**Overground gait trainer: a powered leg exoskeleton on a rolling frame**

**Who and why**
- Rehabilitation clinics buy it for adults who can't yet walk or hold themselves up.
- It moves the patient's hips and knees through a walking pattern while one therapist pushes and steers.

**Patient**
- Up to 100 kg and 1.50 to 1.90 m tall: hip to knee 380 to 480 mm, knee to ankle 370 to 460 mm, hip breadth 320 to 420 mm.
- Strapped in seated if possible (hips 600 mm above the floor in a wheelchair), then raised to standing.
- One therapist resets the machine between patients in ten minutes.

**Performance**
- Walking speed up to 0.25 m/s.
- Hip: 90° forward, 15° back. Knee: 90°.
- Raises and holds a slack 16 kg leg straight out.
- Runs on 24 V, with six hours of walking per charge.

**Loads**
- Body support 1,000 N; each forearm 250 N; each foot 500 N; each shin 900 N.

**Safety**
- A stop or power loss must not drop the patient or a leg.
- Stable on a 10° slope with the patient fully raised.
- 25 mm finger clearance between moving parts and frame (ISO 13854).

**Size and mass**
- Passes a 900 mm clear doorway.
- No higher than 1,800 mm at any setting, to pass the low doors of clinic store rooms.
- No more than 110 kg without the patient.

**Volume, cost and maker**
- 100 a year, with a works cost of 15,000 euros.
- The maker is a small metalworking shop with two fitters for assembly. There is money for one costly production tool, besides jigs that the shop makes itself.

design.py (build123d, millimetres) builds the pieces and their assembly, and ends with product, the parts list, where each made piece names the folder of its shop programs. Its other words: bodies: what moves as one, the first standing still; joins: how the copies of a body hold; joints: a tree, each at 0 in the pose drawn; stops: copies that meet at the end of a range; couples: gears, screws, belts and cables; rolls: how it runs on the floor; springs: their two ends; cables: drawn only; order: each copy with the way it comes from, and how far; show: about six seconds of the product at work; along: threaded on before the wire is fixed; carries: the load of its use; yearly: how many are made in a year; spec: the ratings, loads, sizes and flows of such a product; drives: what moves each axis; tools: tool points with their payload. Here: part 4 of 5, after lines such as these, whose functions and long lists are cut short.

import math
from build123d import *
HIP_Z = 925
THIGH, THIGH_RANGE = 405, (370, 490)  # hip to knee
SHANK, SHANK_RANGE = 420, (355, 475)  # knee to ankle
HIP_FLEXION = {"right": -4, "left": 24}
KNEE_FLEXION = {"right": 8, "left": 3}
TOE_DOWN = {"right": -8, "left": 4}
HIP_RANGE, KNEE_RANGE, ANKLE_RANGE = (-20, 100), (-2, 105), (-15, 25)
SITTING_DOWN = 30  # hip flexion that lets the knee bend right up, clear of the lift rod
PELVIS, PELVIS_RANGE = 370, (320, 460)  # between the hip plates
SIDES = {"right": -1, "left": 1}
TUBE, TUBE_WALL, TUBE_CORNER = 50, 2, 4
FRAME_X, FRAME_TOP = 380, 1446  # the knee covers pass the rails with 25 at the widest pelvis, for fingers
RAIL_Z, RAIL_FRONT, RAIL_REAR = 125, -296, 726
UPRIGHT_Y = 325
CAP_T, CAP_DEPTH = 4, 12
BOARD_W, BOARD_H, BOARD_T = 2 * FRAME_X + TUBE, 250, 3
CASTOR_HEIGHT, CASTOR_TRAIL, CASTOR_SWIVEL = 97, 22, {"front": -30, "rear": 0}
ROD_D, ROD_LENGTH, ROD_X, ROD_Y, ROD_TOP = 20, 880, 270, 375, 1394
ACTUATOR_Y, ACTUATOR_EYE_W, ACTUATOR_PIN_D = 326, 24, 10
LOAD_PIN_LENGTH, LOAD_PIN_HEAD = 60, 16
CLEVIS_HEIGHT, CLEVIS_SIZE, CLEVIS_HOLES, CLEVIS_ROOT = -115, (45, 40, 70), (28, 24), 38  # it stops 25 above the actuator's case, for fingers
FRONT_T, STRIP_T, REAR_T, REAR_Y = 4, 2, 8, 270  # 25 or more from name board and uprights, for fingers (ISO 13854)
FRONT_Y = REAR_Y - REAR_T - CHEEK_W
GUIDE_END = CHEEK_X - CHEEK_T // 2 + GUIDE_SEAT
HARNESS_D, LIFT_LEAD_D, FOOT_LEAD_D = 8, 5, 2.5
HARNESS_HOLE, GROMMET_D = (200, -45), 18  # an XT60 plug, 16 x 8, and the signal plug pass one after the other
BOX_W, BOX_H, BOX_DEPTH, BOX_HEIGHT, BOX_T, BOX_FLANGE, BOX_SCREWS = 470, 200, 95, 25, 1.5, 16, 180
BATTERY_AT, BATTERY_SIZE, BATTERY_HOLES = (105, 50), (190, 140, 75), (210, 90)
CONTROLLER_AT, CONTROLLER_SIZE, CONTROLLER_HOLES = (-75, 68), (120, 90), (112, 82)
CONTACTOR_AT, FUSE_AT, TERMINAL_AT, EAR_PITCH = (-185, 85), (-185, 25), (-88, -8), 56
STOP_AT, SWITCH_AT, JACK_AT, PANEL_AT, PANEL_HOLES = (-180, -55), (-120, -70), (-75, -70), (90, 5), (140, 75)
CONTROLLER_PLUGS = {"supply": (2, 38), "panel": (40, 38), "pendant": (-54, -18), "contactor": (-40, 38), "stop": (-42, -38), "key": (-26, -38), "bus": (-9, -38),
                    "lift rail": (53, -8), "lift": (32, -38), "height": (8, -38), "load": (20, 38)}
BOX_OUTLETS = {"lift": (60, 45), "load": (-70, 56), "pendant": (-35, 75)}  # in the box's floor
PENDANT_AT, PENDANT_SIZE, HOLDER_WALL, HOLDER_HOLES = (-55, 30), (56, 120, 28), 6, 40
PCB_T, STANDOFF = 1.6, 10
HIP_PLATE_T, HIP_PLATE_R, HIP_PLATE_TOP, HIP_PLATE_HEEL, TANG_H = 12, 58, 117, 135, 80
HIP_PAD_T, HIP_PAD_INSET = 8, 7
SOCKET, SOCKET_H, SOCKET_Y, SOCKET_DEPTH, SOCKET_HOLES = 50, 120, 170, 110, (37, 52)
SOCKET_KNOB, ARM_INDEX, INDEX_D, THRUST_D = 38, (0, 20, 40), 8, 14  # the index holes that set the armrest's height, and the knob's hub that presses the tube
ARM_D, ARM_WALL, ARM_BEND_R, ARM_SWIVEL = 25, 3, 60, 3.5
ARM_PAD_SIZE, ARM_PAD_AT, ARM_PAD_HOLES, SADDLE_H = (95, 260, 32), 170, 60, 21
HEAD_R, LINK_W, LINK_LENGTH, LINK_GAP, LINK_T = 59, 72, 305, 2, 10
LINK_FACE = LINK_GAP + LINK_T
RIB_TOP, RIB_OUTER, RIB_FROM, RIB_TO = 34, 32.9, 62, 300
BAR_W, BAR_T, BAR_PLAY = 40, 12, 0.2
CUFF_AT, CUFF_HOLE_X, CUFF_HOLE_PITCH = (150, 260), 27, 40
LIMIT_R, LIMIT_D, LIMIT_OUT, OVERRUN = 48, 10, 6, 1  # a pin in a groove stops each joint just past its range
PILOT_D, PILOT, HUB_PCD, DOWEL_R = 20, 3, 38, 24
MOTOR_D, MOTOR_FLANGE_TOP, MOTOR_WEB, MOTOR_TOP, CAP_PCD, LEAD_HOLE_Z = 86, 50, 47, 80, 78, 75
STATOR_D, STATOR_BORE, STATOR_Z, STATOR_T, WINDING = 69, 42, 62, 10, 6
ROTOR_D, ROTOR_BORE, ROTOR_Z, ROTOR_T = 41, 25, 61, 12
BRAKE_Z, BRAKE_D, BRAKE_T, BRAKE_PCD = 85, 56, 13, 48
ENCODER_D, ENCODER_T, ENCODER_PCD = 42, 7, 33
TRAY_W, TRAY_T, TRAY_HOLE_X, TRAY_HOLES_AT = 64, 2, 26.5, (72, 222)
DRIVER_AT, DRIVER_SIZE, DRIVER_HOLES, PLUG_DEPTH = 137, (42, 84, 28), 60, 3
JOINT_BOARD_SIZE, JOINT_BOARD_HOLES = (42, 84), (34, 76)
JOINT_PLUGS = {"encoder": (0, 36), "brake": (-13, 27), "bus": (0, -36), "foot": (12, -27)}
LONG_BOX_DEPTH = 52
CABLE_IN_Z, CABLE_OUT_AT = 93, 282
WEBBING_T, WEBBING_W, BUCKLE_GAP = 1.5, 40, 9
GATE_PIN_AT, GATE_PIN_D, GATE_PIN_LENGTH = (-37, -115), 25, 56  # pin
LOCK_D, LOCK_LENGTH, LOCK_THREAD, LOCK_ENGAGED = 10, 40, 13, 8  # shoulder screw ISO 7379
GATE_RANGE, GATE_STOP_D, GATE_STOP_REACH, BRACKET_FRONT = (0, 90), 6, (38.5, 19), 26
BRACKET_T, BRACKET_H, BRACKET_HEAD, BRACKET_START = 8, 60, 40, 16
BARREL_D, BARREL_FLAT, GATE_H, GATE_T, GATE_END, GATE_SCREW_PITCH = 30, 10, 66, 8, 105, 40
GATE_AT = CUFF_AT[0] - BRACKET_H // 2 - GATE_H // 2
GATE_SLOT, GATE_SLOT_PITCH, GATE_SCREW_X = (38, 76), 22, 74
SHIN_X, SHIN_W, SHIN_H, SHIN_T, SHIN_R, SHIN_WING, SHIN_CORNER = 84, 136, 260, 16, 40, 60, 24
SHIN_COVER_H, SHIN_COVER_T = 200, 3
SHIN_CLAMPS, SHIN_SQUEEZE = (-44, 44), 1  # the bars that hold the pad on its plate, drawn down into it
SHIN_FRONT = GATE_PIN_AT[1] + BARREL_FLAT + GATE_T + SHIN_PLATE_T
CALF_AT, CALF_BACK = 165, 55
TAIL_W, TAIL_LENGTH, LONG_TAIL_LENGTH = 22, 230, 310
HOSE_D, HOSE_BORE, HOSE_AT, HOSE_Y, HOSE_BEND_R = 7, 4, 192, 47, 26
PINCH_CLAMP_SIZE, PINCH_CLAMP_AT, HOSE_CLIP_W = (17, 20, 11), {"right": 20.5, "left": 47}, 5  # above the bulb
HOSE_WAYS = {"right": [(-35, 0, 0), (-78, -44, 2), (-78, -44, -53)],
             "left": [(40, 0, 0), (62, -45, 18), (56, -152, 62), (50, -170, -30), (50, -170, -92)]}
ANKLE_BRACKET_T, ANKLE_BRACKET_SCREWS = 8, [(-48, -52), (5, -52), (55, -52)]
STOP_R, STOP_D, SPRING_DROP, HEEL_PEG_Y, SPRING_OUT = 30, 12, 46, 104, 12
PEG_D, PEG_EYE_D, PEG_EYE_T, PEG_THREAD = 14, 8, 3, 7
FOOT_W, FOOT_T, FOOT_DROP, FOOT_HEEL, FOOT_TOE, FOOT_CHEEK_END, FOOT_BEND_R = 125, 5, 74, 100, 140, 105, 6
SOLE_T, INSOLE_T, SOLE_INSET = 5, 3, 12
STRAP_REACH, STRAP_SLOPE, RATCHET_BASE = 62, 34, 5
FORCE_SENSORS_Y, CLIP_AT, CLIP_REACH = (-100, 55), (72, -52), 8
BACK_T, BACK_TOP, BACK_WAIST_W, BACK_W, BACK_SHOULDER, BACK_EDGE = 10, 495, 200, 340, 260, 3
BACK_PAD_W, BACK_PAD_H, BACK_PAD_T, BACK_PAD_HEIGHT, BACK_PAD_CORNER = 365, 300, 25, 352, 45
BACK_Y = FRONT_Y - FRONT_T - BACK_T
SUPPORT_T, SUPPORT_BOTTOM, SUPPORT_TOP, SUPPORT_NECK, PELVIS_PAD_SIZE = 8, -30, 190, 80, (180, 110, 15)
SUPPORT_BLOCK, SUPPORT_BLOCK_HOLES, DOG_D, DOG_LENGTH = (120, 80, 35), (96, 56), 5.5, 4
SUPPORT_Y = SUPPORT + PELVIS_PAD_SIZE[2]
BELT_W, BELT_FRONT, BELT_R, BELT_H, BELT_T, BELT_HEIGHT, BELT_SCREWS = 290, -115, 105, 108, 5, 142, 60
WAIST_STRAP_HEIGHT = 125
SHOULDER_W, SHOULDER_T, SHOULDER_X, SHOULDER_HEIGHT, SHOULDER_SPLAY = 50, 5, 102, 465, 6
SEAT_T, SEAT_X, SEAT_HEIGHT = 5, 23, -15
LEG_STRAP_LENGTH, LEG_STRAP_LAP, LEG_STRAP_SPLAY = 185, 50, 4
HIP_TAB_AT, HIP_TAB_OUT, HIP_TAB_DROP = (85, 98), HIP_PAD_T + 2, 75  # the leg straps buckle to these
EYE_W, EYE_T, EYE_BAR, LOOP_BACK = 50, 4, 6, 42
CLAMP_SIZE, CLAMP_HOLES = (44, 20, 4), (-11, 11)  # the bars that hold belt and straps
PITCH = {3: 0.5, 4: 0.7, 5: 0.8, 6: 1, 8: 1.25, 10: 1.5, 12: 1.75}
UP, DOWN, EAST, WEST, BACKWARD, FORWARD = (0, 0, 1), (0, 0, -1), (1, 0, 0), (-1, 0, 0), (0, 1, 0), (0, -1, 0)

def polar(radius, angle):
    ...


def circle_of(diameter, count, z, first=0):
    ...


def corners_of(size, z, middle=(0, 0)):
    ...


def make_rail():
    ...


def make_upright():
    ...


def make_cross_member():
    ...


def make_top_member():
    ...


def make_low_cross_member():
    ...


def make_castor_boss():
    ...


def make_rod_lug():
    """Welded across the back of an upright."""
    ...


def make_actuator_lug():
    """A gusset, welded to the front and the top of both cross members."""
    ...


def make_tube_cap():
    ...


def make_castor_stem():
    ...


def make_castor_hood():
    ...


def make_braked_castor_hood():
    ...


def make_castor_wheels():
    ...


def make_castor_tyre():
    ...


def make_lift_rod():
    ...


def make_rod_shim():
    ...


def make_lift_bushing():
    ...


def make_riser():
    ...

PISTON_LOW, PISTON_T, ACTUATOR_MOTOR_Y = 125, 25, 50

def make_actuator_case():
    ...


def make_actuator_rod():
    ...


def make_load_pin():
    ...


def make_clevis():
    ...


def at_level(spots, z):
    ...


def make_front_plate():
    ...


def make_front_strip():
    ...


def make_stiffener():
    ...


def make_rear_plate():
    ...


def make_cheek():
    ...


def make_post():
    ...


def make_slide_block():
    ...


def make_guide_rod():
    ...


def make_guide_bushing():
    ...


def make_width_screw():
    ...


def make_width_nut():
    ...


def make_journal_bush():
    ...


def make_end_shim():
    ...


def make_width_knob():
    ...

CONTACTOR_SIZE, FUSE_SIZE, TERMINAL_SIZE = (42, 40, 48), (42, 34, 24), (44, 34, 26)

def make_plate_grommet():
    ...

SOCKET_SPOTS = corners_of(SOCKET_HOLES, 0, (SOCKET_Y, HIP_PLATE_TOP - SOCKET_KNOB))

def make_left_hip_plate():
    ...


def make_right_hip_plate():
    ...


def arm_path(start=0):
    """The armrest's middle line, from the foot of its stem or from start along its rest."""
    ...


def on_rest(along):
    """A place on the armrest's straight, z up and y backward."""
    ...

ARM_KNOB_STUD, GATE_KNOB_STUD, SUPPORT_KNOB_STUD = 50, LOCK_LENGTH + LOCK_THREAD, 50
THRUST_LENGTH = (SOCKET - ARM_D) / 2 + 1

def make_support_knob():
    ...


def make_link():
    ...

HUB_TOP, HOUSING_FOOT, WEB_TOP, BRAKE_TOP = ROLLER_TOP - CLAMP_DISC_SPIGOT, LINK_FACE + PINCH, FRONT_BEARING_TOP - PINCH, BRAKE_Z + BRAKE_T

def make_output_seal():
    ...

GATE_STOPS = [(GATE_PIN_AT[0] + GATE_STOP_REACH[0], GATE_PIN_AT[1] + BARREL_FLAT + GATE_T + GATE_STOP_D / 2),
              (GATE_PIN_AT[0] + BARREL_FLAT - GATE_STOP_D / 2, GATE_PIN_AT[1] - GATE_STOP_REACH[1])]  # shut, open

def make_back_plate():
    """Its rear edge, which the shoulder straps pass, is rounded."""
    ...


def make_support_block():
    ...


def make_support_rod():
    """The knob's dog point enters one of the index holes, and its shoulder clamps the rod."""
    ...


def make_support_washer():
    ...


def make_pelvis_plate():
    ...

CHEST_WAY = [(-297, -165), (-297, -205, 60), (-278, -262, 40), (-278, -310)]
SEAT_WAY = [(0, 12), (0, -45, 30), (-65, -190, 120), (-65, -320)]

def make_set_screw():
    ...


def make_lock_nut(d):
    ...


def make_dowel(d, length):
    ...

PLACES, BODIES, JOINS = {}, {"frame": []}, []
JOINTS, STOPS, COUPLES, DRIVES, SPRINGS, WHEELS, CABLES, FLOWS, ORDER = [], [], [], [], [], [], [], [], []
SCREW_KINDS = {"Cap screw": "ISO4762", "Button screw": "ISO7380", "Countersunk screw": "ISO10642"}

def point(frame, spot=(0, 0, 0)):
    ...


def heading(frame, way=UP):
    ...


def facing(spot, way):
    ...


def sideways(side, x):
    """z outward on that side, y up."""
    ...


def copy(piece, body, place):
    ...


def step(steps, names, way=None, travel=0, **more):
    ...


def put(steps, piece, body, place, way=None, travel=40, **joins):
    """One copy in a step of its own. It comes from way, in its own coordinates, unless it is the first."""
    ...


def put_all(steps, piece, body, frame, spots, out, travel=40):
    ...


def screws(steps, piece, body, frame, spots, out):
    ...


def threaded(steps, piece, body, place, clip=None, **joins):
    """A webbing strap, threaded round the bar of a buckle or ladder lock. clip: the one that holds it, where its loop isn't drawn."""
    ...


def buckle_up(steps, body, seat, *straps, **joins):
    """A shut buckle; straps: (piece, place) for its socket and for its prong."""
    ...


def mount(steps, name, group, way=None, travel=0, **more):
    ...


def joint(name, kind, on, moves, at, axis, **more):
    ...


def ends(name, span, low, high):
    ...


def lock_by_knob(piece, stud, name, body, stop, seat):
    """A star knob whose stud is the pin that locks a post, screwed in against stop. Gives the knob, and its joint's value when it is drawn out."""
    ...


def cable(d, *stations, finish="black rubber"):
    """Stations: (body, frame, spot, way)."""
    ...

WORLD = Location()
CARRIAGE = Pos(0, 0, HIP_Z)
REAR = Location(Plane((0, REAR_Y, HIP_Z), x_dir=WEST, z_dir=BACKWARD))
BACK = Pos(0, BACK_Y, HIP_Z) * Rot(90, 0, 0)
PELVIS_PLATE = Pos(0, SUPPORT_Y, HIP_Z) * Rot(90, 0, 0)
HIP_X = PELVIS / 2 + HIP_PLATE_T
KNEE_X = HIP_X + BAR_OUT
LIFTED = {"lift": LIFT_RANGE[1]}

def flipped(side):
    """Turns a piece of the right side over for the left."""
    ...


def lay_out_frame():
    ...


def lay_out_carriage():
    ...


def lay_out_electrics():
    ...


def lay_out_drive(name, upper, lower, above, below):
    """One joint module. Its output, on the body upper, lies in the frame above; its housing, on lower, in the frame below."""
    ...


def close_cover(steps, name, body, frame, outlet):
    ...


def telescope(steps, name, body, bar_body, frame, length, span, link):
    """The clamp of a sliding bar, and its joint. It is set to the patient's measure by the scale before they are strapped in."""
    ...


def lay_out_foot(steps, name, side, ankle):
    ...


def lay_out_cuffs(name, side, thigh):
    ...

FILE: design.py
def lay_out_gate(name, side, shank):
    """The gate swings open about its post to let the leg in, and lifts out."""
    holder, body, build = f"{name} shank", f"{name} gate", []

    def inboard(x, y, r):
        return shank * Pos(side * (KNEE_X + LINK_GAP - x), y, -r)

    place, group = inboard(0, 0, CUFF_AT[0]) * flipped(side), []
    bracket = put(group, "Gate bracket", holder, place)
    stops = [put(group, "Gate stop", holder, inboard(*spot, CUFF_AT[0] - BRACKET_H / 2 + 10), UP, 15, press=bracket) for spot in GATE_STOPS]
    mount(ORDER, f"{name} bracket", group, heading(shank, FORWARD), 60)
    screws(ORDER, "Cap screw M6x20", holder, place, [(BRACKET_T, -CUFF_HOLE_X, k * CUFF_HOLE_PITCH / 2) for k in (-1, 1)], EAST)
    hinge = inboard(*GATE_PIN_AT, GATE_AT + GATE_H / 2)
    post = put(build, "Gate post", body, hinge)
    arm = inboard(0, GATE_PIN_AT[1] + BARREL_FLAT, GATE_AT) * flipped(side) * Rot(90, 0, 0)
    leaf = put(build, "Gate arm", body, arm, DOWN, 10)
    screws(build, "Countersunk screw M6x20", body, arm, [(GATE_PIN_AT[0], k * GATE_SCREW_PITCH / 2, -GATE_T) for k in (-1, 1)], DOWN)
    shin = inboard(SHIN_X, SHIN_FRONT, GATE_AT) * flipped(side)
    plate = put(build, "Shin plate", body, shin, BACKWARD, 20)
    spots = [(GATE_SCREW_X, k * GATE_SLOT_PITCH / 2) for k in (-1, 1)]
    put_all(build, "Washer M5", body, arm, at_level(spots, 0), UP, 10)
    screws(build, "Button screw M5x14", body, arm, at_level(spots, 1), UP)
    pad = put(build, "Shin pad", body, shin, BACKWARD, 40)
    for z in SHIN_CLAMPS:
        clamp_strap(build, body, shin * Pos(0, SHIN_COVER_T - SHIN_SQUEEZE, z) * Rot(-90, 0, 0), "Countersunk screw M5x10")
    cushion = put(build, f"{name.title()} air cushion", body, shin, BACKWARD, 60, glue=pad)  # hook and loop
    calf, group = inboard(SHIN_X, SHIN_FRONT, CALF_AT), []
    seat = calf * Pos(0, CALF_BACK - SHIN_FRONT + WEBBING_T, 0) * Rot(-90, 0, 0)
    straps = buckle_up(group, body, seat, ("Calf strap", calf), ("Calf strap", calf * Rot(0, 180, 0)), sew=pad)
    mount(build, f"{name} calf strap", group, heading(calf, BACKWARD), 40)
    if name == "right":
        tail = inboard(SHIN_X + SHIN_W / 2 + WEBBING_T, SHIN_FRONT + SHIN_WING - TAIL_W / 2, CALF_AT - 10) * sideways(-side, 0) * Rot(0, 0, HIP_FLEXION[name] - KNEE_FLEXION[name])
        put(build, "Long strap tail", body, tail, UP, 10, sew=straps[1])
    else:
        put(build, "Strap tail", body, inboard(SHIN_X - 18, SHIN_FRONT + 0.3, CALF_AT - 4) * Rot(88, 0, 0) * Rot(0, 0, -16), UP, 10, sew=pad)
    mount(ORDER, body, build, path=[[(GATE_PIN_LENGTH + 8) * v for v in heading(shank)], [250 * v for v in heading(shank, FORWARD)]])
    knob, undone = lock_by_knob("Gate knob M8x40", GATE_KNOB_STUD, f"{body} knob", holder, bracket, place * facing((GATE_PIN_AT[0] - BRACKET_HEAD / 2, GATE_PIN_AT[1], 0), WEST))
    joint(body, "hinge", holder, body, point(hinge), heading(shank, (0, 0, side)), range=GATE_RANGE, holds_by=[knob, post], after=undone)
    ends(body, GATE_RANGE, *[[leaf, stop] for stop in stops])
    nipple = Pos(inboard(SHIN_X - SHIN_W / 2 + SHIN_COVER_T, SHIN_FRONT + HOSE_Y, HOSE_AT).position)
    group, end = [], nipple * Pos(HOSE_WAYS[name][-1])
    hose_name = put(group, f"{name.title()} hose", body, nipple, press=cushion)
    put(group, "Hose clip", body, nipple * sideways(side, SHIN_COVER_T + 1), DOWN, 12, press=hose_name)
    put(group, "Pinch clamp", body, end * Pos(0, 0, PINCH_CLAMP_AT[name]), DOWN, 60, press=hose_name)
    put(group, "Hose clip", body, end, DOWN, 10, press=hose_name)
    mount(ORDER, f"{name} hose", group, (side, 0, 0), 12)
    put(ORDER, "Bulb", body, end, DOWN, 15, press=hose_name)
    FLOWS.append({"of": "air", "bar": 0.2, "in": point(end, (0, 0, -97)), "out": point(shin, (0, SHIN_COVER_T + SHIN_T / 2, 0)), "bore": 2.5})


def lay_out_armrest(name, side, plate):
    pelvis, body, build = f"{name} pelvis", f"{name} armrest", []
    top = Pos(side * (HIP_X + SOCKET / 2), SOCKET_Y, HIP_Z + HIP_PLATE_TOP)
    socket = put(ORDER, "Arm socket", pelvis, top * Rot(0, 0, 90 - 90 * side), EAST, 20)
    screws(ORDER, "Countersunk screw M6x25", pelvis, CARRIAGE, [(side * PELVIS / 2, y, z) for y, z, _ in SOCKET_SPOTS], (-side, 0, 0))
    put(ORDER, "Hip pad", pelvis, CARRIAGE * Pos(side * (PELVIS - HIP_PAD_T) / 2, 0, 0) * Location(Plane.YZ), (0, 0, -side), 20, glue=plate)  # hook and loop
    arm, path = top * Pos(0, 0, -SOCKET_DEPTH) * Rot(0, 0, side * ARM_SWIVEL), arm_path()
    tube = put(build, f"{name.title()} armrest", body, arm)
    grip = copy("Grip", body, arm)
    step(build, [grip], along=tube)
    JOINS.append([grip, tube, "press"])
    put(build, "Grip plug", body, arm * facing(path @ 1, path % 1), UP, 20, press=tube)
    rest, spots = arm * on_rest(ARM_PAD_AT), [(0, k * ARM_PAD_HOLES / 2) for k in (-1, 1)]
    step(build, [copy("Saddle", body, rest * Pos(*spot)) for spot in spots], heading(rest), 20)
    put(build, "Forearm pad", body, rest * Pos(0, 0, SADDLE_H), UP, 20)
    screws(build, "Cap screw M6x45", body, rest, at_level(spots, -ARM_D / 2), DOWN)
    mount(ORDER, body, build, UP, SOCKET_DEPTH + 10)
    _, undone = lock_by_knob("Armrest knob M8x50", ARM_KNOB_STUD, f"{body} knob", pelvis, tube, top * facing((side * (ARM_D / 2 + THRUST_LENGTH), 0, -SOCKET_KNOB), (side, 0, 0)))
    joint(body, "slide", pelvis, body, point(arm), UP, range=[0, SOCKET_DEPTH + 4], comes_out=True, after=undone,
          holds_by="hand")  # only while it is being set: at each index hole the knob pins and clamps it
    ends(body, [0], [tube, socket], None)


MODULES = {}


def lay_out_leg(name, side, plate):
    pelvis, thigh_body, thigh_bar, shank_body, shank_bar = (f"{name} {part}" for part in ("pelvis", "thigh", "thigh bar", "shank", "shank bar"))
    thigh = CARRIAGE * Rot(-HIP_FLEXION[name], 0, 0)
    knee = thigh * Pos(0, 0, -THIGH)
    shank = knee * Rot(KNEE_FLEXION[name], 0, 0)
    ankle = shank * Pos(0, 0, -SHANK)
    hip_above, hip_below = CARRIAGE * sideways(side, HIP_X), thigh * sideways(side, HIP_X)
    knee_above, knee_below = knee * sideways(side, KNEE_X), shank * sideways(side, KNEE_X)

    joint(f"{name} hip", "hinge", pelvis, thigh_body, point(hip_below), WEST, range=[v - HIP_FLEXION[name] for v in HIP_RANGE])
    joint(f"{name} hip rotor", "hinge", thigh_body, f"{name} hip rotor", point(hip_below, (0, 0, ROTOR_Z)), WEST)
    leg, thigh_link = lay_out_drive(f"{name} hip", pelvis, thigh_body, hip_above, hip_below)
    lower, shank_link = lay_out_drive(f"{name} knee", thigh_bar, shank_body, knee_above, knee_below)
    put(lower, f"{name.title()} thigh bar", thigh_bar, knee_above, DOWN, 15)
    screws(lower, "Countersunk screw M6x20", thigh_bar, knee_above, circle_of(HUB_PCD, 6, -BAR_T), DOWN)
    mount(leg, f"{name} lower leg", lower, heading(thigh, DOWN), 230)
    telescope(leg, f"{name} thigh length", thigh_body, thigh_bar, hip_below, THIGH, THIGH_RANGE, thigh_link)
    joint(f"{name} knee", "hinge", thigh_bar, shank_body, point(knee_below), EAST, range=[v - KNEE_FLEXION[name] for v in KNEE_RANGE],
          after={f"{name} hip": SITTING_DOWN - HIP_FLEXION[name]})
    joint(f"{name} knee rotor", "hinge", shank_body, f"{name} knee rotor", point(knee_below, (0, 0, ROTOR_Z)), EAST)
    group = []
    foot, stop = lay_out_foot(group, name, side, ankle)
    mount(leg, f"{name} ankle", group, heading(shank, DOWN), 220)
    telescope(leg, f"{name} shank length", shank_body, shank_bar, knee_below, SHANK, SHANK_RANGE, shank_link)
    span = [v - TOE_DOWN[name] for v in ANKLE_RANGE]
    joint(f"{name} ankle", "hinge", shank_bar, f"{name} foot", point(ankle, (side * (KNEE_X + LINK_FACE + BAR_T / 2), 0, 0)), EAST, range=span, after=LIFTED, holds_by="load")  # the patient's foot, against the spring
    ends(f"{name} ankle", span, stop, stop)
    mount(ORDER, f"{name} leg", leg, path=[[side * 10, 0, 0], [0, -300, 0]])
    screws(ORDER, "Countersunk screw M6x20", pelvis, hip_above, circle_of(HUB_PCD, 6, -HIP_PLATE_T), DOWN)
    close_cover(ORDER, f"{name} hip", thigh_body, hip_below, "Cover grommet")
    close_cover(ORDER, f"{name} knee", shank_body, knee_below, "Foot lead grommet")
    MODULES[name] = dict(thigh=thigh, shank=shank, hip=hip_below, knee=knee_below, ankle=ankle, foot=foot)


def clamp_strap(steps, body, seat, screw="Countersunk screw M5x14"):
    put(steps, "Strap clamp", body, seat, UP, 10)
    screws(steps, screw, body, seat, [(x, 0, CLAMP_SIZE[2]) for x in CLAMP_HOLES], UP)


def in_loop(y, z):
    return Pos(0, y - WEBBING_T - EYE_T / 2, z)


def lay_out_seat_strap(steps, side):
    """With its leg strap and buckle it makes a loop round the thigh, which bears the patient's weight."""
    body, group = "pelvis support", []
    anchor, (y, z) = Pos(side * SEAT_X, SUPPORT_Y + SUPPORT_T, HIP_Z + SEAT_HEIGHT), SEAT_WAY[-1]
    hanging = anchor * Pos(0, y + SEAT_T * (side > 0), z + LEG_STRAP_LAP) * Rot(0, 0, 90 + 90 * side) * Rot(0, -LEG_STRAP_SPLAY, 0)
    put(group, "Harness prong", body, hanging * in_loop(0, -LEG_STRAP_LENGTH))
    strap = threaded(group, "Leg strap", body, hanging)
    put(group, "Seat strap", body, anchor, (0, -side, 0), 10, sew=strap)
    mount(steps, f"seat strap {side}", group, BACKWARD, 20)
    clamp_strap(steps, body, anchor * Pos(0, SEAT_T, 0) * Rot(-90, 0, 0))


def lay_out_hip_tab(name, side):
    body, group = f"{name} pelvis", []
    anchor = CARRIAGE * Pos(side * PELVIS / 2, *HIP_TAB_AT) * Rot(0, 0, -90 * side)
    put(group, "Harness socket", body, anchor * in_loop(-HIP_TAB_OUT, -HIP_TAB_DROP))
    threaded(group, "Hip tab", body, anchor)
    mount(ORDER, f"{name} hip tab", group, heading(anchor, FORWARD), 20)
    clamp_strap(ORDER, body, anchor * Pos(0, -WEBBING_T, 0) * Rot(90, 0, 0))


def lay_out_harness(back, support):
    body = "pelvis support"
    put(ORDER, "Back pad", "carriage", BACK * Pos(0, BACK_PAD_HEIGHT), UP, 20, glue=back)  # hook and loop
    put(ORDER, "Pelvis pad", body, PELVIS_PLATE * Pos(0, SUPPORT_BOTTOM + PELVIS_PAD_SIZE[1] / 2), UP, 20, glue=support)  # hook and loop
    for name, side in SIDES.items():
        lay_out_hip_tab(name, side)
    belt = put(ORDER, "Belt", body, CARRIAGE * Pos(0, 0, BELT_HEIGHT), FORWARD, 300)
    for k in (-1, 1):
        clamp_strap(ORDER, body, PELVIS_PLATE * Pos(0, BELT_HEIGHT + k * BELT_SCREWS / 2, BELT_T))
    waist, group = CARRIAGE * Pos(0, 0, WAIST_STRAP_HEIGHT), []
    straps = buckle_up(group, body, waist * Pos(0, BELT_FRONT - WEBBING_T, 0) * Rot(90, 0, 0), ("Waist strap", waist * Rot(0, 180, 0)), ("Waist strap", waist), sew=belt)
    mount(ORDER, "waist strap", group, FORWARD, 200)
    for side, angle, strap in zip((-1, 1), (42, 8), straps):
        corner = waist * Pos(side * (BELT_W / 2 - BELT_R), BELT_FRONT + BELT_R, 10) * Rot(0, 0, side * angle)
        put(ORDER, "Strap tail", body, corner * Pos(0, 0.3 - BELT_R - WEBBING_T, 0) * Rot(84, 0, 0), UP, 10, sew=strap)
        anchor = Pos(side * SHOULDER_X, BACK_Y + BACK_T, HIP_Z + SHOULDER_HEIGHT) * Rot(0, -side * SHOULDER_SPLAY, 0)
        group = []
        low, high = (Vector(0, *corner[:2]) for corner in (CHEST_WAY[2], CHEST_WAY[1]))
        face = Plane((low + high) / 2, x_dir=EAST, z_dir=Vector(EAST).cross(high - low))
        chest = threaded(group, "Chest strap", "carriage", anchor, put(group, "Adjuster", "carriage", anchor * Location(face)), sew=belt)
        put(group, "Shoulder strap", "carriage", anchor, FORWARD, 10, sew=chest)
        mount(ORDER, f"shoulder strap {side}", group, heading(anchor), 70)
        clamp_strap(ORDER, "carriage", anchor * Pos(0, SHOULDER_T, 0) * Rot(-90, 0, 0))


def lay_out():
    board_seat = lay_out_frame()
    plates, back, support = lay_out_carriage()
    for name, side in SIDES.items():
        lay_out_leg(name, side, plates[name])
    for name, side in SIDES.items():
        lay_out_armrest(name, side, plates[name])
    for name, side in SIDES.items():
        lay_out_gate(name, side, MODULES[name]["shank"])
        lay_out_cuffs(name, side, MODULES[name]["thigh"])
    lay_out_harness(back, support)
    lay_out_electrics()
    put(ORDER, "Name board", "frame", Pos(0, UPRIGHT_Y - TUBE / 2, FRAME_TOP + CAP_T - BOARD_H / 2) * Rot(90, 0, 0), BACKWARD, 260, glue=board_seat)  # acrylic foam tape


lay_out()


# ==== Cables
# Battery 25.2 V: its one plus lead ends at the fuse holder, 50 A for the motor rail and 5 A for the logic rail.
# Motor rail: 60 A contactor, then the terminal block with a 20 A fuse for each leg's 2 x 2.5 mm2 pair and 7.5 A for the lift's reversing relays on the controller.
#   The harness plugs into the hip's servo driver (10 A, 30 A peak) and loops on to the knee's. Each driver feeds its stator by three 1.5 mm2 leads,
#   and commutates from the encoder's rotor channel, which has a cable of its own.
# Logic rail: 3 A fuse on the controller, key switch; 24 V, 1.8 A for brakes, boards and panel. It runs with the CAN pair and the brake rail through the harnesses.
#   Each joint board makes 5 V and 3.3 V, reads the encoder's joint channel, switches the brake (24 V, 0.3 A), and at the knee reads the foot's two force sensors.
# Lift: a relay runs the actuator only while a key on the pendant is held. The actuator's potentiometer gives the height, and the load pin the weight that it bears;
#   lowering ends when the pin reads less than the robot's own weight, so the lift can't press a leg into the floor, and raising ends at 3300 N.
# Stop: the buttons on box and pendant lie in series, in two channels, with no software in either. One feeds the contactor's coil, and so cuts legs and lift;
#   the other, in series with the contactor's auxiliary contact, feeds the coils of brakes and relays. The pendant is handed to whoever stands at the patient.
# Charging: socket to the battery's charge port, 29.4 V 4 A.
# The loops are long enough for the whole range of joints and settings, and for a cover to be lifted off. The harnesses go in with their plugs on, and the split grommets after them.
def wire_up_module(body, frame):
    driver_top, driver_end = -DRIVER_AT + DRIVER_SIZE[1] / 2 + PLUG_DEPTH, -DRIVER_AT - DRIVER_SIZE[1] / 2
    board = RIB_TOP + TRAY_T + DRIVER_SIZE[2] + STANDOFF + PCB_T

    def run(d, *stations, **more):
        cable(d, *[(body, frame, *station) for station in stations], **more)

    def plug(name):
        return (JOINT_PLUGS[name][0], JOINT_PLUGS[name][1] - DRIVER_AT, board), DOWN

    run(4, ((0, 2.5 - STATOR_D / 2, LEAD_HOLE_Z), FORWARD), ((0, -MOTOR_D / 2 - 1, LEAD_HOLE_Z), FORWARD), ((-6, -65, 61), (-0.3, -0.6, -0.75)), ((-11, driver_top, 46), FORWARD))
    run(2, ((*polar(BRAKE_D / 2, -120), 92), (*polar(1, -120), 0)), ((-17, -55, 92), FORWARD), ((JOINT_PLUGS["brake"][0], JOINT_PLUGS["brake"][1] - DRIVER_AT + 12, 92), FORWARD), plug("brake"), finish="red plastic")
    run(3, ((0, -ENCODER_D / 2, 102), FORWARD), ((0, -36, 101.5), (0, -1, -0.1)), ((-3, -62, 97), FORWARD), ((0, JOINT_PLUGS["encoder"][1] - DRIVER_AT + 14, 94), FORWARD), plug("encoder"), finish="grey plastic")
    run(3, ((*polar(ENCODER_D / 2, -110), 102), (*polar(1, -110), 0)), ((-10, -42, 99), (0, -1, -0.5)), ((-11, -64, 76), (0, -0.6, -0.8)), ((-11, driver_top, 58), FORWARD), finish="grey plastic")
    run(2, ((-12, driver_end + 12, board - PCB_T - STANDOFF), (0, -1, 0.6)), ((-11, driver_end - 3.5, board), UP), ((-6, driver_end + 1, board + 10), (1, 0.9, 0)), plug("bus"), finish="grey plastic")
    return [(body, frame, *station) for station in (
        ((0, HEAD_R + 4, CABLE_IN_Z), FORWARD), ((0, HEAD_R - 3, CABLE_IN_Z), FORWARD), ((14, 34.5, CABLE_IN_Z), (0.9, -0.42, 0)), ((37.5, 0, CABLE_IN_Z), FORWARD),
        ((28, -27, CABLE_IN_Z), (-0.62, -0.78, 0)), ((15, -47, 89), (-0.35, -0.82, -0.45)), ((10, -66, 69), (-0.1, -0.62, -0.78)), ((9, driver_top, 57), FORWARD))]


SAG = {"right": 22, "left": 46}  # of the slack behind each hip
LOOP_TOP = {"right": 292, "left": 309}  # from the hip axis to the top of the loop over the knee


def wire_up_leg(name, side):
    frames, thigh, shank, foot = MODULES[name], f"{name} thigh", f"{name} shank", f"{name} foot"
    hip, knee = frames["hip"], frames["knee"]
    into_hip, into_knee = wire_up_module(thigh, hip), wire_up_module(shank, knee)
    x, y = -side * HARNESS_HOLE[0], HARNESS_HOLE[1]
    along, terminal = (-side, 0, 0), TERMINAL_AT[0] - side * 10
    cable(HARNESS_D, ("carriage", REAR, (terminal, TERMINAL_AT[1] - TERMINAL_SIZE[1] / 2, 16), FORWARD), ("carriage", REAR, (terminal - side * 32, y - 13, 24), along),
          ("carriage", REAR, (x + side * 30, y, 30), along), ("carriage", REAR, (x, y, 1), DOWN), ("carriage", WORLD, (-x, FRONT_Y + 14, HIP_Z + y), FORWARD),
          ("carriage", WORLD, (side * 236, 172, HIP_Z + y - SAG[name]), (side, -0.3, -SAG[name] / 55)), ("carriage", WORLD, (side * 294, 128, HIP_Z - 8 - SAG[name]), (0, -0.3, 1)),
          ("carriage", WORLD, (side * 293, 100, HIP_Z + 45), (0, -0.5, 1)), (thigh, hip, (side * 26, HEAD_R + 29, CABLE_IN_Z), (-side, 0, 0)), *into_hip)
    driver_end, skin, apex = -DRIVER_AT - DRIVER_SIZE[1] / 2 - PLUG_DEPTH, LINK_FACE + LONG_BOX_DEPTH, LOOP_TOP[name]
    cable(HARNESS_D, (thigh, hip, (9, driver_end, 50), FORWARD), (thigh, hip, (3, -225, 43), (-0.1, -1, -0.3)), (thigh, hip, (0, -256, 33), FORWARD), (thigh, hip, (0, -CABLE_OUT_AT, skin - 5), UP),
          (thigh, hip, (0, -CABLE_OUT_AT, skin + 3), UP), (thigh, hip, (side * 24, -CABLE_OUT_AT - 14, skin + 30), (side, -0.8, 0.1)),
          (thigh, hip, (side * 82, -apex - 54, skin + 32), (side, 0, 0.1)), (thigh, hip, (side * 108, -apex - 27, skin + 40), (0, 1, 0.3)),
          (thigh, hip, (side * 80, -apex, skin + 50), (-side, 0, 0.15)), (thigh, hip, (side * 30, -apex - 2, skin + 53), (-side, -0.1, 0)), *into_knee)
    socket, board = (JOINT_PLUGS["foot"][0], JOINT_PLUGS["foot"][1] - DRIVER_AT), RIB_TOP + TRAY_T + DRIVER_SIZE[2] + STANDOFF + PCB_T
    sole, clip_x, clip_z = FOOT_T - FOOT_DROP + 0.3, side * (FOOT_W / 2 + ANKLE_BRACKET_T + 2.5), CLIP_AT[1] - CLIP_REACH
    cable(FOOT_LEAD_D, (shank, knee, (*socket, board), UP), (shank, knee, (10, socket[1] - 10, board + 12), FORWARD), (shank, knee, (9, -184, board), DOWN), (shank, knee, (9, -184, 60), (0, -0.3, -1)),
          (shank, knee, (5, -205, 46), FORWARD), (shank, knee, (0, -266, 44), FORWARD), (shank, knee, (0, -CABLE_OUT_AT, skin - 4), UP), (shank, knee, (0, -CABLE_OUT_AT, skin + 3), UP),
          (shank, knee, (0, -CABLE_OUT_AT + 10, skin + 13), BACKWARD), (shank, knee, (side * 15, -CABLE_OUT_AT + 35, skin + 2), (side, 0.5, 0)),  # turned up, clear of rail and upright
          (shank, knee, (side * 75, -CABLE_OUT_AT + 10, skin - 14), (side * 0.6, -0.5, -0.6)),
          (foot, frames["foot"], (clip_x + side * 3, 95, 55), (0, -0.3, -1)), (foot, frames["foot"], (clip_x + side * 5, CLIP_AT[0] - 22, clip_z + 14), DOWN),
          (foot, frames["foot"], (clip_x, CLIP_AT[0] - 6, clip_z), BACKWARD), (foot, frames["foot"], (clip_x, HEEL_PEG_Y, clip_z), BACKWARD),
          (foot, frames["foot"], (side * 42, FOOT_HEEL + 30, sole + 4), (-side, 0, -0.1)), (foot, frames["foot"], (side * 12, FOOT_HEEL + 1, sole + 1.2), FORWARD))
    for y, offset in zip(FORCE_SENSORS_Y, (14, 0)):  # flat tails under the insole
        cable(0.3, (foot, frames["foot"], (side * 12, FOOT_HEEL + 1, sole), FORWARD), (foot, frames["foot"], (side * offset, 76 if offset == 0 else 55, sole), FORWARD), (foot, frames["foot"], (0, y + 9, sole), FORWARD))


def wire_up_box():
    def run(d, *stations, finish="black rubber"):
        cable(d, *[("carriage", REAR, *station) for station in stations], finish=finish)

    def plug(name):
        return (CONTROLLER_AT[0] + CONTROLLER_PLUGS[name][0], CONTROLLER_AT[1] + CONTROLLER_PLUGS[name][1], STANDOFF + PCB_T), DOWN

    def under_lid(spot, depth):
        return (spot[0], spot[1] + BOX_HEIGHT, BOX_DEPTH - depth), DOWN

    pack, red = BATTERY_AT[0] - BATTERY_SIZE[0] / 2, "red plastic"
    (fx, fy), (cx, cy), (tx, ty) = FUSE_AT, CONTACTOR_AT, TERMINAL_AT
    run(6, ((pack, fy, 52), WEST), ((fx + 40, fy, 52), WEST), ((fx + 12, fy, FUSE_SIZE[2]), DOWN), finish=red)
    run(6, ((fx - 12, fy, FUSE_SIZE[2]), UP), ((fx - 12, fy, 52), UP), ((fx - 12, (fy + cy) / 2 - 4, 78), BACKWARD), ((cx - 12, cy - 8, CONTACTOR_SIZE[2]), DOWN), finish=red)
    run(6, ((cx + 12, cy - 8, CONTACTOR_SIZE[2]), UP), ((cx + 32, cy - 24, 74), (1, -0.8, 0)), ((tx - 32, ty + 16, 64), (1, -0.8, -0.2)), ((tx - 12, ty, TERMINAL_SIZE[2]), DOWN), finish=red)
    run(6, ((pack, ty + 5, 52), WEST), ((tx + 38, ty + 2, 52), WEST), ((tx + 12, ty, TERMINAL_SIZE[2]), DOWN))
    run(2.5, ((fx, fy + 10, FUSE_SIZE[2]), UP), ((fx + 22, fy + 24, 42), (1, 0.6, 0)), ((-96, 94, 40), (1, 0.6, 0)), plug("supply"), finish=red)
    run(2.5, ((tx + 12, ty + 10, TERMINAL_SIZE[2]), UP), ((tx + 10, ty + 40, 48), BACKWARD), ((tx + 2, 86, 42), BACKWARD), plug("supply"))
    run(4, ((tx + TERMINAL_SIZE[0] / 2, ty + 8, 16), EAST), ((-24, 14, 28), (0, 1, 0.6)), ((-22, 42, 38), BACKWARD), plug("lift rail"), finish=red)
    run(4, ((tx, ty + 10, TERMINAL_SIZE[2]), UP), ((tx - 7, ty + 25, 44), (-0.5, 1, 0)), plug("bus"), finish="grey plastic")
    run(3, ((cx + CONTACTOR_SIZE[0] / 2, cy + 14, 30), EAST), ((cx + 54, cy + 19, 32), EAST), plug("contactor"))
    run(4, under_lid(STOP_AT, 42), ((-165, -8, 36), (0.7, 0.7, 0)), ((-132, 18, 36), (0.8, 0.6, 0)), plug("stop"))
    run(4, under_lid(SWITCH_AT, 42), ((-116, -24, 36), BACKWARD), ((-106, 12, 36), (0.3, 1, 0)), plug("key"))
    run(4, under_lid(JACK_AT, 13), ((JACK_AT[0] + 20, -38, 64), (1, 0.4, 0)), ((pack, 6, 66), EAST))
    run(4, under_lid(PANEL_AT, 0), ((PANEL_AT[0] - 14, PANEL_AT[1] + BOX_HEIGHT, 81), WEST), ((0, 80, 81), (-1, 0.7, 0)), plug("panel"), finish="grey plastic")
    floor, (lift, load, pendant) = BOX_HEIGHT - BOX_H / 2, BOX_OUTLETS.values()

    def through(outlet):
        return [((outlet[0], floor + s * 6, outlet[1]), FORWARD) for s in (1, -1)]

    pin, grip = (-CLEVIS_SIZE[0] / 2 - LOAD_PIN_HEAD, CLEVIS_HEIGHT, ACTUATOR_Y - REAR_Y), BOX_DEPTH + HOLDER_WALL + PENDANT_SIZE[2] / 2
    run(LIFT_LEAD_D, (plug("load")[0], UP), ((-50, 70, 56), (0.1, -1, 0.2)), ((-44, -8, 72), FORWARD), *through(load), (pin, EAST))
    run(LIFT_LEAD_D, (plug("pendant")[0], UP), ((-84, 18, 80), (1, -0.8, 0)), *through(pendant), ((pendant[0] - 10, floor - 150, grip - 20), (-0.5, 0, 1)),
        ((PENDANT_AT[0], floor, grip), BACKWARD), ((PENDANT_AT[0], BOX_HEIGHT + PENDANT_AT[1] - PENDANT_SIZE[1] / 2, grip), BACKWARD))  # its coils are left off
    run(3, (plug("height")[0], UP), ((-40, 2, 40), (1, -1, 0)), ((0, -32, 42), (1, -0.4, 0)), *through(lift))  # in the lift lead's sheath from here on
    cable(LIFT_LEAD_D, *[("carriage", REAR, *station) for station in ((plug("lift")[0], UP), ((-34, 6, 38), (0.4, -1, 0)), ((0, -32, 42), (1, -0.4, 0)), *through(lift))],
          ("carriage", REAR, (lift[0] + 10, floor - 130, lift[1] + 150), (0, -0.6, 1)), ("frame", WORLD, (-50, ACTUATOR_Y + 215, 540), DOWN),
          ("frame", Pos(0, ACTUATOR_Y, RAIL_Z), (0, ACTUATOR_MOTOR_Y + 45, 235), FORWARD), ("frame", Pos(0, ACTUATOR_Y, RAIL_Z), (0, ACTUATOR_MOTOR_Y, 191), DOWN))


for leg_name, leg_side in SIDES.items():
    wire_up_leg(leg_name, leg_side)
wire_up_box()


def made(material, finish, **more):
    return {"material": material, "finish": finish, **more}


def bought(name, material, finish, grams, **more):
    return {"bought": name, "material": material, "finish": finish, "grams": grams, **more}


def thread(male, d, start, way, length, pitch=None):
    return {"male": male, "d": d, "pitch": pitch or PITCH[d], "from": list(start), "to": list(Vector(start) + Vector(way) * length)}


def tapped(d, spots, way, length):
    return [thread(False, d, spot, way, length) for spot in spots]


def castor(kind, name):
    return {f"{kind} stem": bought(name, "steel", "#77787c plastic", 120, threads=[thread(True, 12, (0, 0, CASTOR_HEIGHT), UP, 15)]),
            f"{kind} hood": bought(name, "PA6", "white plastic", 130), f"{kind} wheels": bought(name, "PA6", "white plastic", 120),
            f"{kind} tyre": bought(name, "TPU", "#5c5c60 rubber", 20)}


STEEL, ALLOY, SHEET = "mild steel S235", "aluminium 6061-T6", "aluminium 5052-H32"
WHITE, BLACK, SATIN, CLOTH = "#f2f2f4 paint", "#1c1c1e paint", "aluminium", "#151517 fabric"
DYED = "#1c1c1e anodised"
CASTOR = "twin-wheel swivel castor 75 mm, M12 stem, 100 kg"
BRAKED_CASTOR = "twin-wheel swivel castor 75 mm with short total-lock pedal, M12 stem, 100 kg"
ACTUATOR = "linear actuator 24 V 3 A, 3000 N, 300 mm stroke, 510 mm closed, 10 mm/s, self-locking, push only, with safety nut, 10 k potentiometer, limit switches and lowering by hand"
WIDTH_SCREW = "lead screw Tr12x2, right and left hand, machined ends, with two flanged nuts"
GEAR = "strain wave gear component set, flat cup, size 25, 160:1, 47 N m rated, 123 N m peak"
ROLLER = "crossed roller bearing CRBH5013, 50 x 80 x 13"
MOTOR = "frameless brushless motor 69 x 22, 24 V 200 W, 4000 rpm, 0.48 N m rated, 1.45 N m peak"
BRAKE = "spring-applied brake 56 x 13, 24 V 7 W, 0.75 N m, with push-button hand release"  # 120 N m at the joint: it slips before the gear's peak
ENCODER = "dual absolute magnetic encoder 5 V, 17 bit: ring channel BiSS-C, on-axis channel 3.3 V SPI, a socket for each"
BUCKLE = "side-release buckle for 40 mm webbing, 1300 N"
HARNESS_BUCKLE = "aluminium quick-release harness buckle for 40 mm webbing, adjustable at the prong, 9 kN"
HAND_PENDANT = "hand pendant 24 V, CAN, with two-contact emergency stop, two hold-to-run keys and 2 m coiled lead"
RATCHET = "ratchet buckle with ladder strap 22 x 240"

MADE = {
    "Rail": made(STEEL, WHITE), "Upright": made(STEEL, WHITE), "Cross member": made(STEEL, WHITE), "Top member": made(STEEL, WHITE),
    "Low cross member": made(STEEL, WHITE), "Castor boss": made(STEEL, WHITE), "Rod lug": made(STEEL, WHITE), "Actuator lug": made(STEEL, WHITE),
    "Name board": made("acrylic", "#1f4470 plastic"),
    "Clevis": made(ALLOY, SATIN), "Front plate": made(SHEET, WHITE), "Rear plate": made(ALLOY, WHITE), "Cheek": made(ALLOY, SATIN), "Post": made(ALLOY, SATIN),
    "Front strip": made(SHEET, WHITE), "Stiffener": made(ALLOY, WHITE), "Riser": made(ALLOY, SATIN),
    "Slide block": made(ALLOY, DYED), "Width knob": made(ALLOY, SATIN), "Box": made(SHEET, WHITE),
    "Controller board": made("FR4", "green plastic"), "Joint board": made("FR4", "green plastic"),
    "Left hip plate": made(ALLOY, SATIN), "Right hip plate": made(ALLOY, SATIN), "Hip pad": made("foam", "#38383a foam"),
    "Arm socket": made(ALLOY, SATIN), "Left armrest": made("stainless steel 304", "chrome"), "Right armrest": made("stainless steel 304", "chrome"),
    "Link": made(ALLOY, DYED), "Left thigh bar": made("aluminium 7075-T6", DYED), "Right thigh bar": made("aluminium 7075-T6", DYED), "Shank bar": made("aluminium 7075-T6", DYED),
    "Output hub": made("aluminium 7075-T6", DYED), "Clamp disc": made("steel C45", "blackened steel"), "Clamp strip": made("stainless steel 304", "stainless steel"),
    "Bearing retainer": made("stainless steel 304", "stainless steel"), "Shaft spacer": made("stainless steel 303", "stainless steel"),
    "Gear housing": made(ALLOY, SATIN), "Motor housing": made(ALLOY, SATIN), "Motor cap": made(ALLOY, SATIN),
    "Rotor shaft": made("stainless steel 303", "stainless steel"), "Sensor rod": made("stainless steel 303", "stainless steel"), "Tray": made(SHEET, SATIN),
    "Cover": made("ABS V0", "#f3f0e4 plastic"),
    "Cuff shell": made(SHEET, BLACK), "Cuff band": made("fabric", CLOTH), "Cuff strap": made("fabric", CLOTH), "Buckle tab": made("fabric", CLOTH),
    "Undone cuff band": made("fabric", CLOTH), "Undone cuff strap": made("fabric", CLOTH), "Undone buckle tab": made("fabric", CLOTH),
    "Gate bracket": made(ALLOY, DYED), "Gate post": made("aluminium 7075-T6", DYED), "Gate arm": made("aluminium 7075-T6", "#2c2c30 anodised"), "Shin plate": made(ALLOY, "#2c2c30 paint"),
    "Shin pad": made("fabric", CLOTH), "Calf strap": made("fabric", CLOTH), "Strap tail": made("fabric", CLOTH), "Long strap tail": made("fabric", CLOTH),
    "Left foot plate": made(SHEET, BLACK), "Right foot plate": made(SHEET, BLACK), "Sole": made("rubber", "black rubber"), "Insole": made("foam", "#202022 foam"),
    "Ratchet strap": made("PP", "black plastic", flexible=True), "Stop peg": made("stainless steel 303", "stainless steel"),
    "Ankle bracket": made(ALLOY, DYED), "Ankle boss": made("stainless steel 303", "stainless steel"),
    "Ankle sleeve": made("stainless steel 303", "stainless steel"), "Right ankle spring": made("spring steel", "zinc steel"), "Left ankle spring": made("spring steel", "zinc steel"),
    "Back plate": made(ALLOY, DYED), "Strap clamp": made(ALLOY, DYED), "Back pad": made("foam", "#a3a5ad fabric"), "Belt": made("fabric", "#7d8592 fabric"), "Waist strap": made("fabric", CLOTH),
    "Shoulder strap": made("fabric", CLOTH), "Chest strap": made("fabric", CLOTH), "Seat strap": made("fabric", CLOTH), "Leg strap": made("fabric", CLOTH), "Hip tab": made("fabric", CLOTH),
    "Pelvis plate": made(ALLOY, DYED), "Pelvis pad": made("foam", "#38383a foam"), "Support block": made(ALLOY, DYED), "Support rod": made("stainless steel 303", "stainless steel"),
}
BOUGHT = {
    "Tube cap": bought("ribbed insert for square tube 50 x 50 x 2", "HDPE", "#2e3032 plastic", 14),
    **castor("Castor", CASTOR), **castor("Braked castor", BRAKED_CASTOR),
    "Rod shim": bought("laminated peel shim 8.4 x 20 x 2", "stainless steel", "stainless steel", 4),
    "Lift rod": bought("hardened chromed linear shaft 20 h6 x 880, ends tapped M8", "steel", "chrome", 2150, threads=tapped(8, [(0, 0, 0)], UP, 20) + tapped(8, [(0, 0, ROD_LENGTH)], DOWN, 20)),
    "Lift bushing": bought("linear set 20 mm, self-aligning ball bushing in a closed housing, C 4000 N, C0 4400 N", "aluminium", SATIN, 300),
    "Load pin": bought("load pin 10 x 60 with M10 end, 5 kN, amplified, 5 V, 0.3 to 3 V out", "stainless steel", "stainless steel", 75, threads=[thread(True, 10, (0, 0, -CLEVIS_SIZE[0] + 2), DOWN, LOAD_PIN_LENGTH - CLEVIS_SIZE[0] + 2)]),
    "Actuator case": bought(ACTUATOR, "aluminium", "light grey paint", 2100), "Actuator rod": bought(ACTUATOR, "stainless steel", "stainless steel", 600),
    "Guide rod": bought("hardened chromed linear shaft 20 h6 x 602, ends tapped M6", "steel", "chrome", 1470, threads=tapped(6, [(0, 0, -GUIDE_END)], UP, 16) + tapped(6, [(0, 0, GUIDE_END)], DOWN, 16)),
    "Guide bushing": bought("graphite-plugged bronze guide bush 20 x 32 x 80, 29 MPa", "bronze", "bronze", 300),
    "Width screw": bought(WIDTH_SCREW, "steel", "steel", 450), "Width nut": bought(WIDTH_SCREW, "bronze", "bronze", 80),
    "Journal bush": bought("flanged sintered bronze bush 8 x 12 x 16", "bronze", "bronze", 9),
    "End shim": bought("shim ring DIN 988 8 x 14 x 1, picked from 0.1 to 2 thick", "steel", "steel", 0.8),
    "Set screw M5x8": {"bought": "ISO4026 M5x8"}, "Dowel": {"bought": "ISO2338 4x12"},
    "Spring pin": bought("coiled spring pin ISO 8748 4 x 16, heavy duty", "spring steel", "blackened steel", 1.2),
    "Gate stop": {"bought": "ISO2338 6x16"}, "Limit pin": {"bought": "ISO2338 10x18"},
    "Lock nut M8": {"bought": "ISO7040 M8"}, "Lock nut M10": {"bought": "ISO7040 M10"}, "Washer M5": {"bought": "ISO7089 M5"},
    "Ankle washer": bought("large washer 8.4 x 24 x 2", "stainless steel", "stainless steel", 6),
    "Support washer": bought("large washer 8.4 x 30 x 2", "stainless steel", "stainless steel", 10), "Band washer": bought("large washer 5.3 x 15 x 1.2", "steel", "blackened steel", 1.5),
    "Bright screw M5x14": {"bought": "ISO4762 M5x14", "finish": "stainless steel"},

    "Battery": bought("lithium-ion battery pack 25.2 V 28 Ah, 60 A, with protection board, thermistor and a fused charge port that cuts the output", "ABS", "black plastic", 4000),
    "Contactor": bought("DC contactor 24 V coil, 60 A, with a 3 A auxiliary contact", "PBT", "black plastic", 180),
    "Fuse holder": bought("twin fuse holder with a 50 A midi fuse and a 5 A blade fuse", "PA6", "black plastic", 55),
    "Terminal block": bought("distribution terminal block 60 A, with a 20 A blade fuse for each leg and 7.5 A for the lift", "PA6", "grey plastic", 70),
    "Standoff": bought("hexagon standoff M3 x 10, male and female", "brass", "brass", 2, threads=[thread(True, 3, (0, 0, 0), DOWN, 6), thread(False, 3, (0, 0, STANDOFF), DOWN, 7)]),
    "Stop button": bought("latching emergency stop button 22 mm, two contacts, 24 V 3 A", "PA6", "red plastic", 50, threads=[thread(True, 22, (0, 0, 0), DOWN, 10, 1)]),
    "Panel nut": bought("panel nut M22x1", "PA6", "black plastic", 3, threads=[thread(False, 22, (0, 0, 0), UP, 5, 1)]),
    "Charging socket": {"bought": "JACK 5.5x2.1"}, "Charging socket nut": {"bought": "ISO4035 M8x1"},
    "Key switch": bought("key switch 22 mm, 24 V 10 A", "zinc", "chrome", 60, threads=[thread(True, 22, (0, 0, 0), DOWN, 10, 1)]),
    "Touch panel": bought("7 inch touch panel 24 V 5 W, CAN with terminator", "ABS", "dark grey plastic", 450, threads=tapped(4, corners_of(PANEL_HOLES, 0), UP, 9)),
    "Pendant": bought(HAND_PENDANT, "ABS", "yellow plastic", 230), "Pendant stop": bought(HAND_PENDANT, "PA6", "red plastic", 20),
    "Pendant holder": bought("snap-in pendant holder, two M4 inserts", "PA6", "dark grey plastic", 35, threads=tapped(4, [(0, s * HOLDER_HOLES / 2, 0) for s in (-1, 1)], UP, HOLDER_WALL)),
    **{f"{name} grommet": bought(f"split strain-relief grommet {sizes}", "rubber", f"{colour} rubber", 2) for name, sizes, colour in (
        ("Cover", "8 x 18 x 3", "#f3f0e4"), ("Foot lead", "2.5 x 18 x 3", "#f3f0e4"), ("Plate", "8 x 18 x 8", "black"), ("Box", "5 x 18 x 1.5", "black"))},
    "Cable clip": bought("screw-on cable clip 2.5 mm", "PA6", "black plastic", 1),
    "Grip": bought("foam grip sleeve 24 x 40, 365 long", "foam", "#47474c rubber", 60), "Grip plug": bought("bar end plug for 25 x 3 tube", "TPE", "#47474c rubber", 9),
    "Forearm pad": bought("polyurethane arm pad 260 x 95, two M6 inserts", "PU", "#232326 plastic", 280, threads=tapped(6, [(0, s * ARM_PAD_HOLES / 2, 0) for s in (-1, 1)], UP, 14)),
    "Saddle": bought("saddle washer M6 for 25 mm tube", "PA6", "black plastic", 4),
    "Armrest knob M8x50": bought("star knob 38 with protruding steel hub 14 and fitted stud M8x50, 8.8", "steel", "black plastic", 58,
                                 threads=[thread(True, 8, (0, 0, -ARM_KNOB_STUD), UP, ARM_KNOB_STUD - THRUST_LENGTH - ARM_D + 1)]),
    "Gate knob M8x40": bought("star knob 38 on a shoulder screw 10 x 40, M8, 12.9", "steel", "black plastic", 56, threads=[thread(True, 8, (0, 0, -LOCK_LENGTH), DOWN, LOCK_THREAD)]),
    "Support knob M8x50": bought("star knob 38, stud M8x50 with dog point", "steel", "black plastic", 48, threads=[thread(True, 8, (0, 0, 0), DOWN, SUPPORT_KNOB_STUD - DOG_LENGTH)]),
    "Output seal": bought("radial shaft seal 58 x 72 x 6", "rubber NBR", "black rubber", 14), "Rod seal": bought("radial shaft seal 6 x 10 x 2", "rubber NBR", "black rubber", 0.3),
    "Nose circlip": bought("circlip DIN 471 14 x 1", "spring steel", "blackened steel", 0.6), "Tail circlip": bought("circlip DIN 471 12 x 1", "spring steel", "blackened steel", 0.5),
    "Wave washer": bought("bearing preload wave washer 19.5 x 23.8, 2.5 free, 25 N at 1.5", "spring steel", "steel", 0.4),
    "Hub shim": bought("precision shim ring 20 x 25 x 0.15, picked from 0.02 to 0.26 thick in steps of 0.02", "spring steel", "steel", 0.2),
    "Roller inner ring": bought(ROLLER, "steel", "steel", 130), "Roller outer ring": bought(ROLLER, "steel", "steel", 160),
    "Flexspline": bought(GEAR, "steel", "steel", 45), "Circular spline": bought(GEAR, "steel", "steel", 120), "Wave generator": bought(GEAR, "steel", "steel", 75),
    "Housing O-ring": {"bought": "ORING 85x1.5"}, "Bearing O-ring": {"bought": "ORING 80x1.5"},
    "Stator": bought(MOTOR, "steel", "copper", 190), "Rotor": bought(MOTOR, "steel", "steel", 60),
    "Front bearing inner": {"bought": "BEARING 6803"}, "Front bearing outer": {"bought": "BEARING 6803"},
    "Rear bearing inner": {"bought": "BEARING 6802"}, "Rear bearing outer": {"bought": "BEARING 6802"},
    "Brake": bought(BRAKE, "steel", "blackened steel", 170, threads=tapped(3, circle_of(ENCODER_PCD, 2, BRAKE_TOP), DOWN, 7)), "Brake disc": bought(BRAKE, "steel", "steel", 20),
    "Brake release": bought(BRAKE, "PA6", "red plastic", 4),
    "Encoder head": bought(ENCODER, "PBT", "black plastic", 12), "Encoder ring": bought(ENCODER, "steel", "steel", 6), "Sensor magnet": {"bought": "MAGNET 4x3"},
    "Servo driver": bought("brushless servo driver 24 V (18 to 36), 10 A rated, 30 A peak, BiSS-C feedback, CANopen", "aluminium", BLACK, 140,
                           threads=tapped(4, [(0, s * DRIVER_HOLES / 2, 0) for s in (-1, 1)], UP, 8) + tapped(3, corners_of(JOINT_BOARD_HOLES, DRIVER_SIZE[2]), DOWN, 8)),
    "Buckle socket": bought(BUCKLE, "acetal (POM)", "#222225 plastic", 13), "Buckle prong": bought(BUCKLE, "acetal (POM)", "#222225 plastic", 9),
    "Harness socket": bought(HARNESS_BUCKLE, "aluminium", DYED, 35), "Harness prong": bought(HARNESS_BUCKLE, "aluminium", DYED, 25),
    "Adjuster": bought("ladder lock 25 mm", "acetal (POM)", "#222225 plastic", 6),
    "Ratchet": bought(RATCHET, "aluminium", "#3a3a3e plastic", 20, threads=tapped(4, [(0, 0, 0)], UP, RATCHET_BASE)),
    "Ladder strap": bought(RATCHET, "PA6", "black plastic", 9, flexible=True),
    **{f"{name.title()} air cushion": bought(f"fabric-faced air cushion 260 x 200, hose port on the {name}", "TPU", CLOTH, 110) for name in SIDES},
    "Right hose": bought("rubber hose 4 x 7, 135 long", "rubber", "black rubber", 4), "Left hose": bought("rubber hose 4 x 7, 340 long", "rubber", "black rubber", 10),
    "Bulb": bought("hand inflation bulb with bleed valve", "rubber", "#2a2a2e rubber", 45),
    "Hose clip": bought("nylon hose clip 7 mm", "PA6", "white plastic", 0.3), "Pinch clamp": bought("pinch clamp for 7 mm hose", "acetal (POM)", "white plastic", 1.5),
    "Force sensor": bought("force-sensing resistor 18 mm, 5 V", "PET", "black plastic", 1),
    "Ankle bush": bought("flanged steel-backed PTFE bush 20 x 23 x 11.5", "steel", "bronze", 12),
    "Short peg": bought("spring anchor post M8 with an 8 mm eye, 14 x 19", "stainless steel", "stainless steel", 10, threads=[thread(True, 8, (0, 0, 0), DOWN, PEG_THREAD)]),
    "Long peg": bought("spring anchor post M8 with an 8 mm eye, 14 x 35", "stainless steel", "stainless steel", 29, threads=[thread(True, 8, (0, 0, 0), DOWN, PEG_THREAD)]),
}
# Cap screws are 12.9, countersunk screws 10.9, button screws A2-70. Those of drives, ankles and carriage, the pegs and the castor stems go in with thread locker.
SCREWS = {name: {"bought": f"{SCREW_KINDS[kind]} {name.split()[-1]}", "finish": "stainless steel" if kind == "Button screw" else "blackened steel"}
          for name in PLACES if (kind := name.rpartition(" ")[0]) in SCREW_KINDS}


WALKING_LIFT, PACE = -28, 100  # the frame rolls one pace from each moment of the gait to the next
# From heel strike round to late swing: how far the ankle is ahead of the hip, how far the foot points down, and its gap to the floor
GAIT = [(2 * PACE, -10, 2), (PACE, 0, 3), (0, 0, 2), (-PACE, 0, 3), (-178, 14, 5), (-255, 38, 14), (-30, 20, 45), (190, -4, 30)]
UPRIGHT = GAIT[2]


def leg_angles(ahead, pitch, gap):
    """Hip and knee flexion, and how far the toe points down."""
    tilt = math.radians(pitch)
    sole = (FOOT_DROP + SOLE_T) * math.cos(tilt) + max(FOOT_TOE * math.sin(tilt), -FOOT_HEEL * math.sin(tilt))
    drop = HIP_Z + WALKING_LIFT - sole - gap
    knee = math.acos((ahead ** 2 + drop ** 2 - THIGH ** 2 - SHANK ** 2) / (2 * THIGH * SHANK))
    hip = math.atan2(ahead, drop) + math.atan2(SHANK * math.sin(knee), THIGH + SHANK * math.cos(knee))
    return [round(math.degrees(angle), 1) for angle in (hip, knee, tilt + hip - knee)]


def stride(right, left, roll, seconds=0.3):
    """A moment of the gait."""
    pose = {"hip": HIP_FLEXION, "knee": KNEE_FLEXION, "ankle": TOE_DOWN}
    move = {f"{name} {part}": angle - pose[part][name] for name, leg in zip(SIDES, (right, left)) for part, angle in zip(pose, leg_angles(*leg))}
    return {"move": {**move, "roll": roll}, "seconds": seconds, "steady": True}


def copies(name, piece):
    return [place * piece for place in PLACES[name]]


if __name__ == "__main__":
    assembly = Compound(children=[
        *copies("Rail", make_rail()),  # Rail
        *copies("Cross member", make_cross_member()),  # Cross member
        *copies("Low cross member", make_low_cross_member()),  # Low cross member
        *copies("Castor boss", make_castor_boss()),  # Castor boss
        *copies("Actuator lug", make_actuator_lug()),  # Actuator lug
        *copies("Upright", make_upright()),  # Upright
        *copies("Top member", make_top_member()),  # Top member
        *copies("Rod lug", make_rod_lug()),  # Rod lug
        *copies("Tube cap", make_tube_cap()),  # Tube cap
        *copies("Castor stem", make_castor_stem()),  # Castor stem
        *copies("Castor hood", make_castor_hood()),  # Castor hood
        *copies("Castor wheels", make_castor_wheels()),  # Castor wheels
        *copies("Castor tyre", make_castor_tyre()),  # Castor tyre
        *copies("Braked castor stem", make_castor_stem()),  # Braked castor stem
        *copies("Braked castor hood", make_braked_castor_hood()),  # Braked castor hood
        *copies("Braked castor wheels", make_castor_wheels()),  # Braked castor wheels
        *copies("Braked castor tyre", make_castor_tyre()),  # Braked castor tyre
        *copies("Width screw", make_width_screw()),  # Width screw
        *copies("Width nut", make_width_nut()),  # Width nut
        *copies("Slide block", make_slide_block()),  # Slide block
        *copies("Guide bushing", make_guide_bushing()),  # Guide bushing
        *copies("Guide rod", make_guide_rod()),  # Guide rod
        *copies("Cheek", make_cheek()),  # Cheek
        *copies("Journal bush", make_journal_bush()),  # Journal bush
        *copies("End shim", make_end_shim()),  # End shim
        *copies("Width knob", make_width_knob()),  # Width knob
        *copies("Set screw M5x8", make_set_screw()),  # Set screw M5x8
        *copies("Front plate", make_front_plate()),  # Front plate
        *copies("Front strip", make_front_strip()),  # Front strip
        *copies("Plate grommet", make_plate_grommet()),  # Plate grommet
        *copies("Right hip plate", make_right_hip_plate()),  # Right hip plate
        *copies("Left hip plate", make_left_hip_plate()),  # Left hip plate
        *copies("Rear plate", make_rear_plate()),  # Rear plate
        *copies("Post", make_post()),  # Post
        *copies("Clevis", make_clevis()),  # Clevis
        *copies("Riser", make_riser()),  # Riser
        *copies("Stiffener", make_stiffener()),  # Stiffener
        *copies("Lift bushing", make_lift_bushing()),  # Lift bushing
        *copies("Back plate", make_back_plate()),  # Back plate
        *copies("Support block", make_support_block()),  # Support block
        *copies("Support rod", make_support_rod()),  # Support rod
        *copies("Support washer", make_support_washer()),  # Support washer
        *copies("Support knob M8x50", make_support_knob()),  # Support knob M8x50
        *copies("Pelvis plate", make_pelvis_plate()),  # Pelvis plate
        *copies("Lift rod", make_lift_rod()),  # Lift rod
        *copies("Actuator case", make_actuator_case()),  # Actuator case
        *copies("Actuator rod", make_actuator_rod()),  # Actuator rod
        *copies("Load pin", make_load_pin()),  # Load pin
        *copies("Lock nut M10", make_lock_nut(10)),  # Lock nut M10
        *copies("Rod shim", make_rod_shim()),  # Rod shim
        *copies("Link", make_link()),  # Link
        *copies("Limit pin", make_dowel(LIMIT_D, LIMIT_OUT + LINK_FACE)),  # Limit pin
        *copies("Output seal", make_output_seal()),  # Output seal
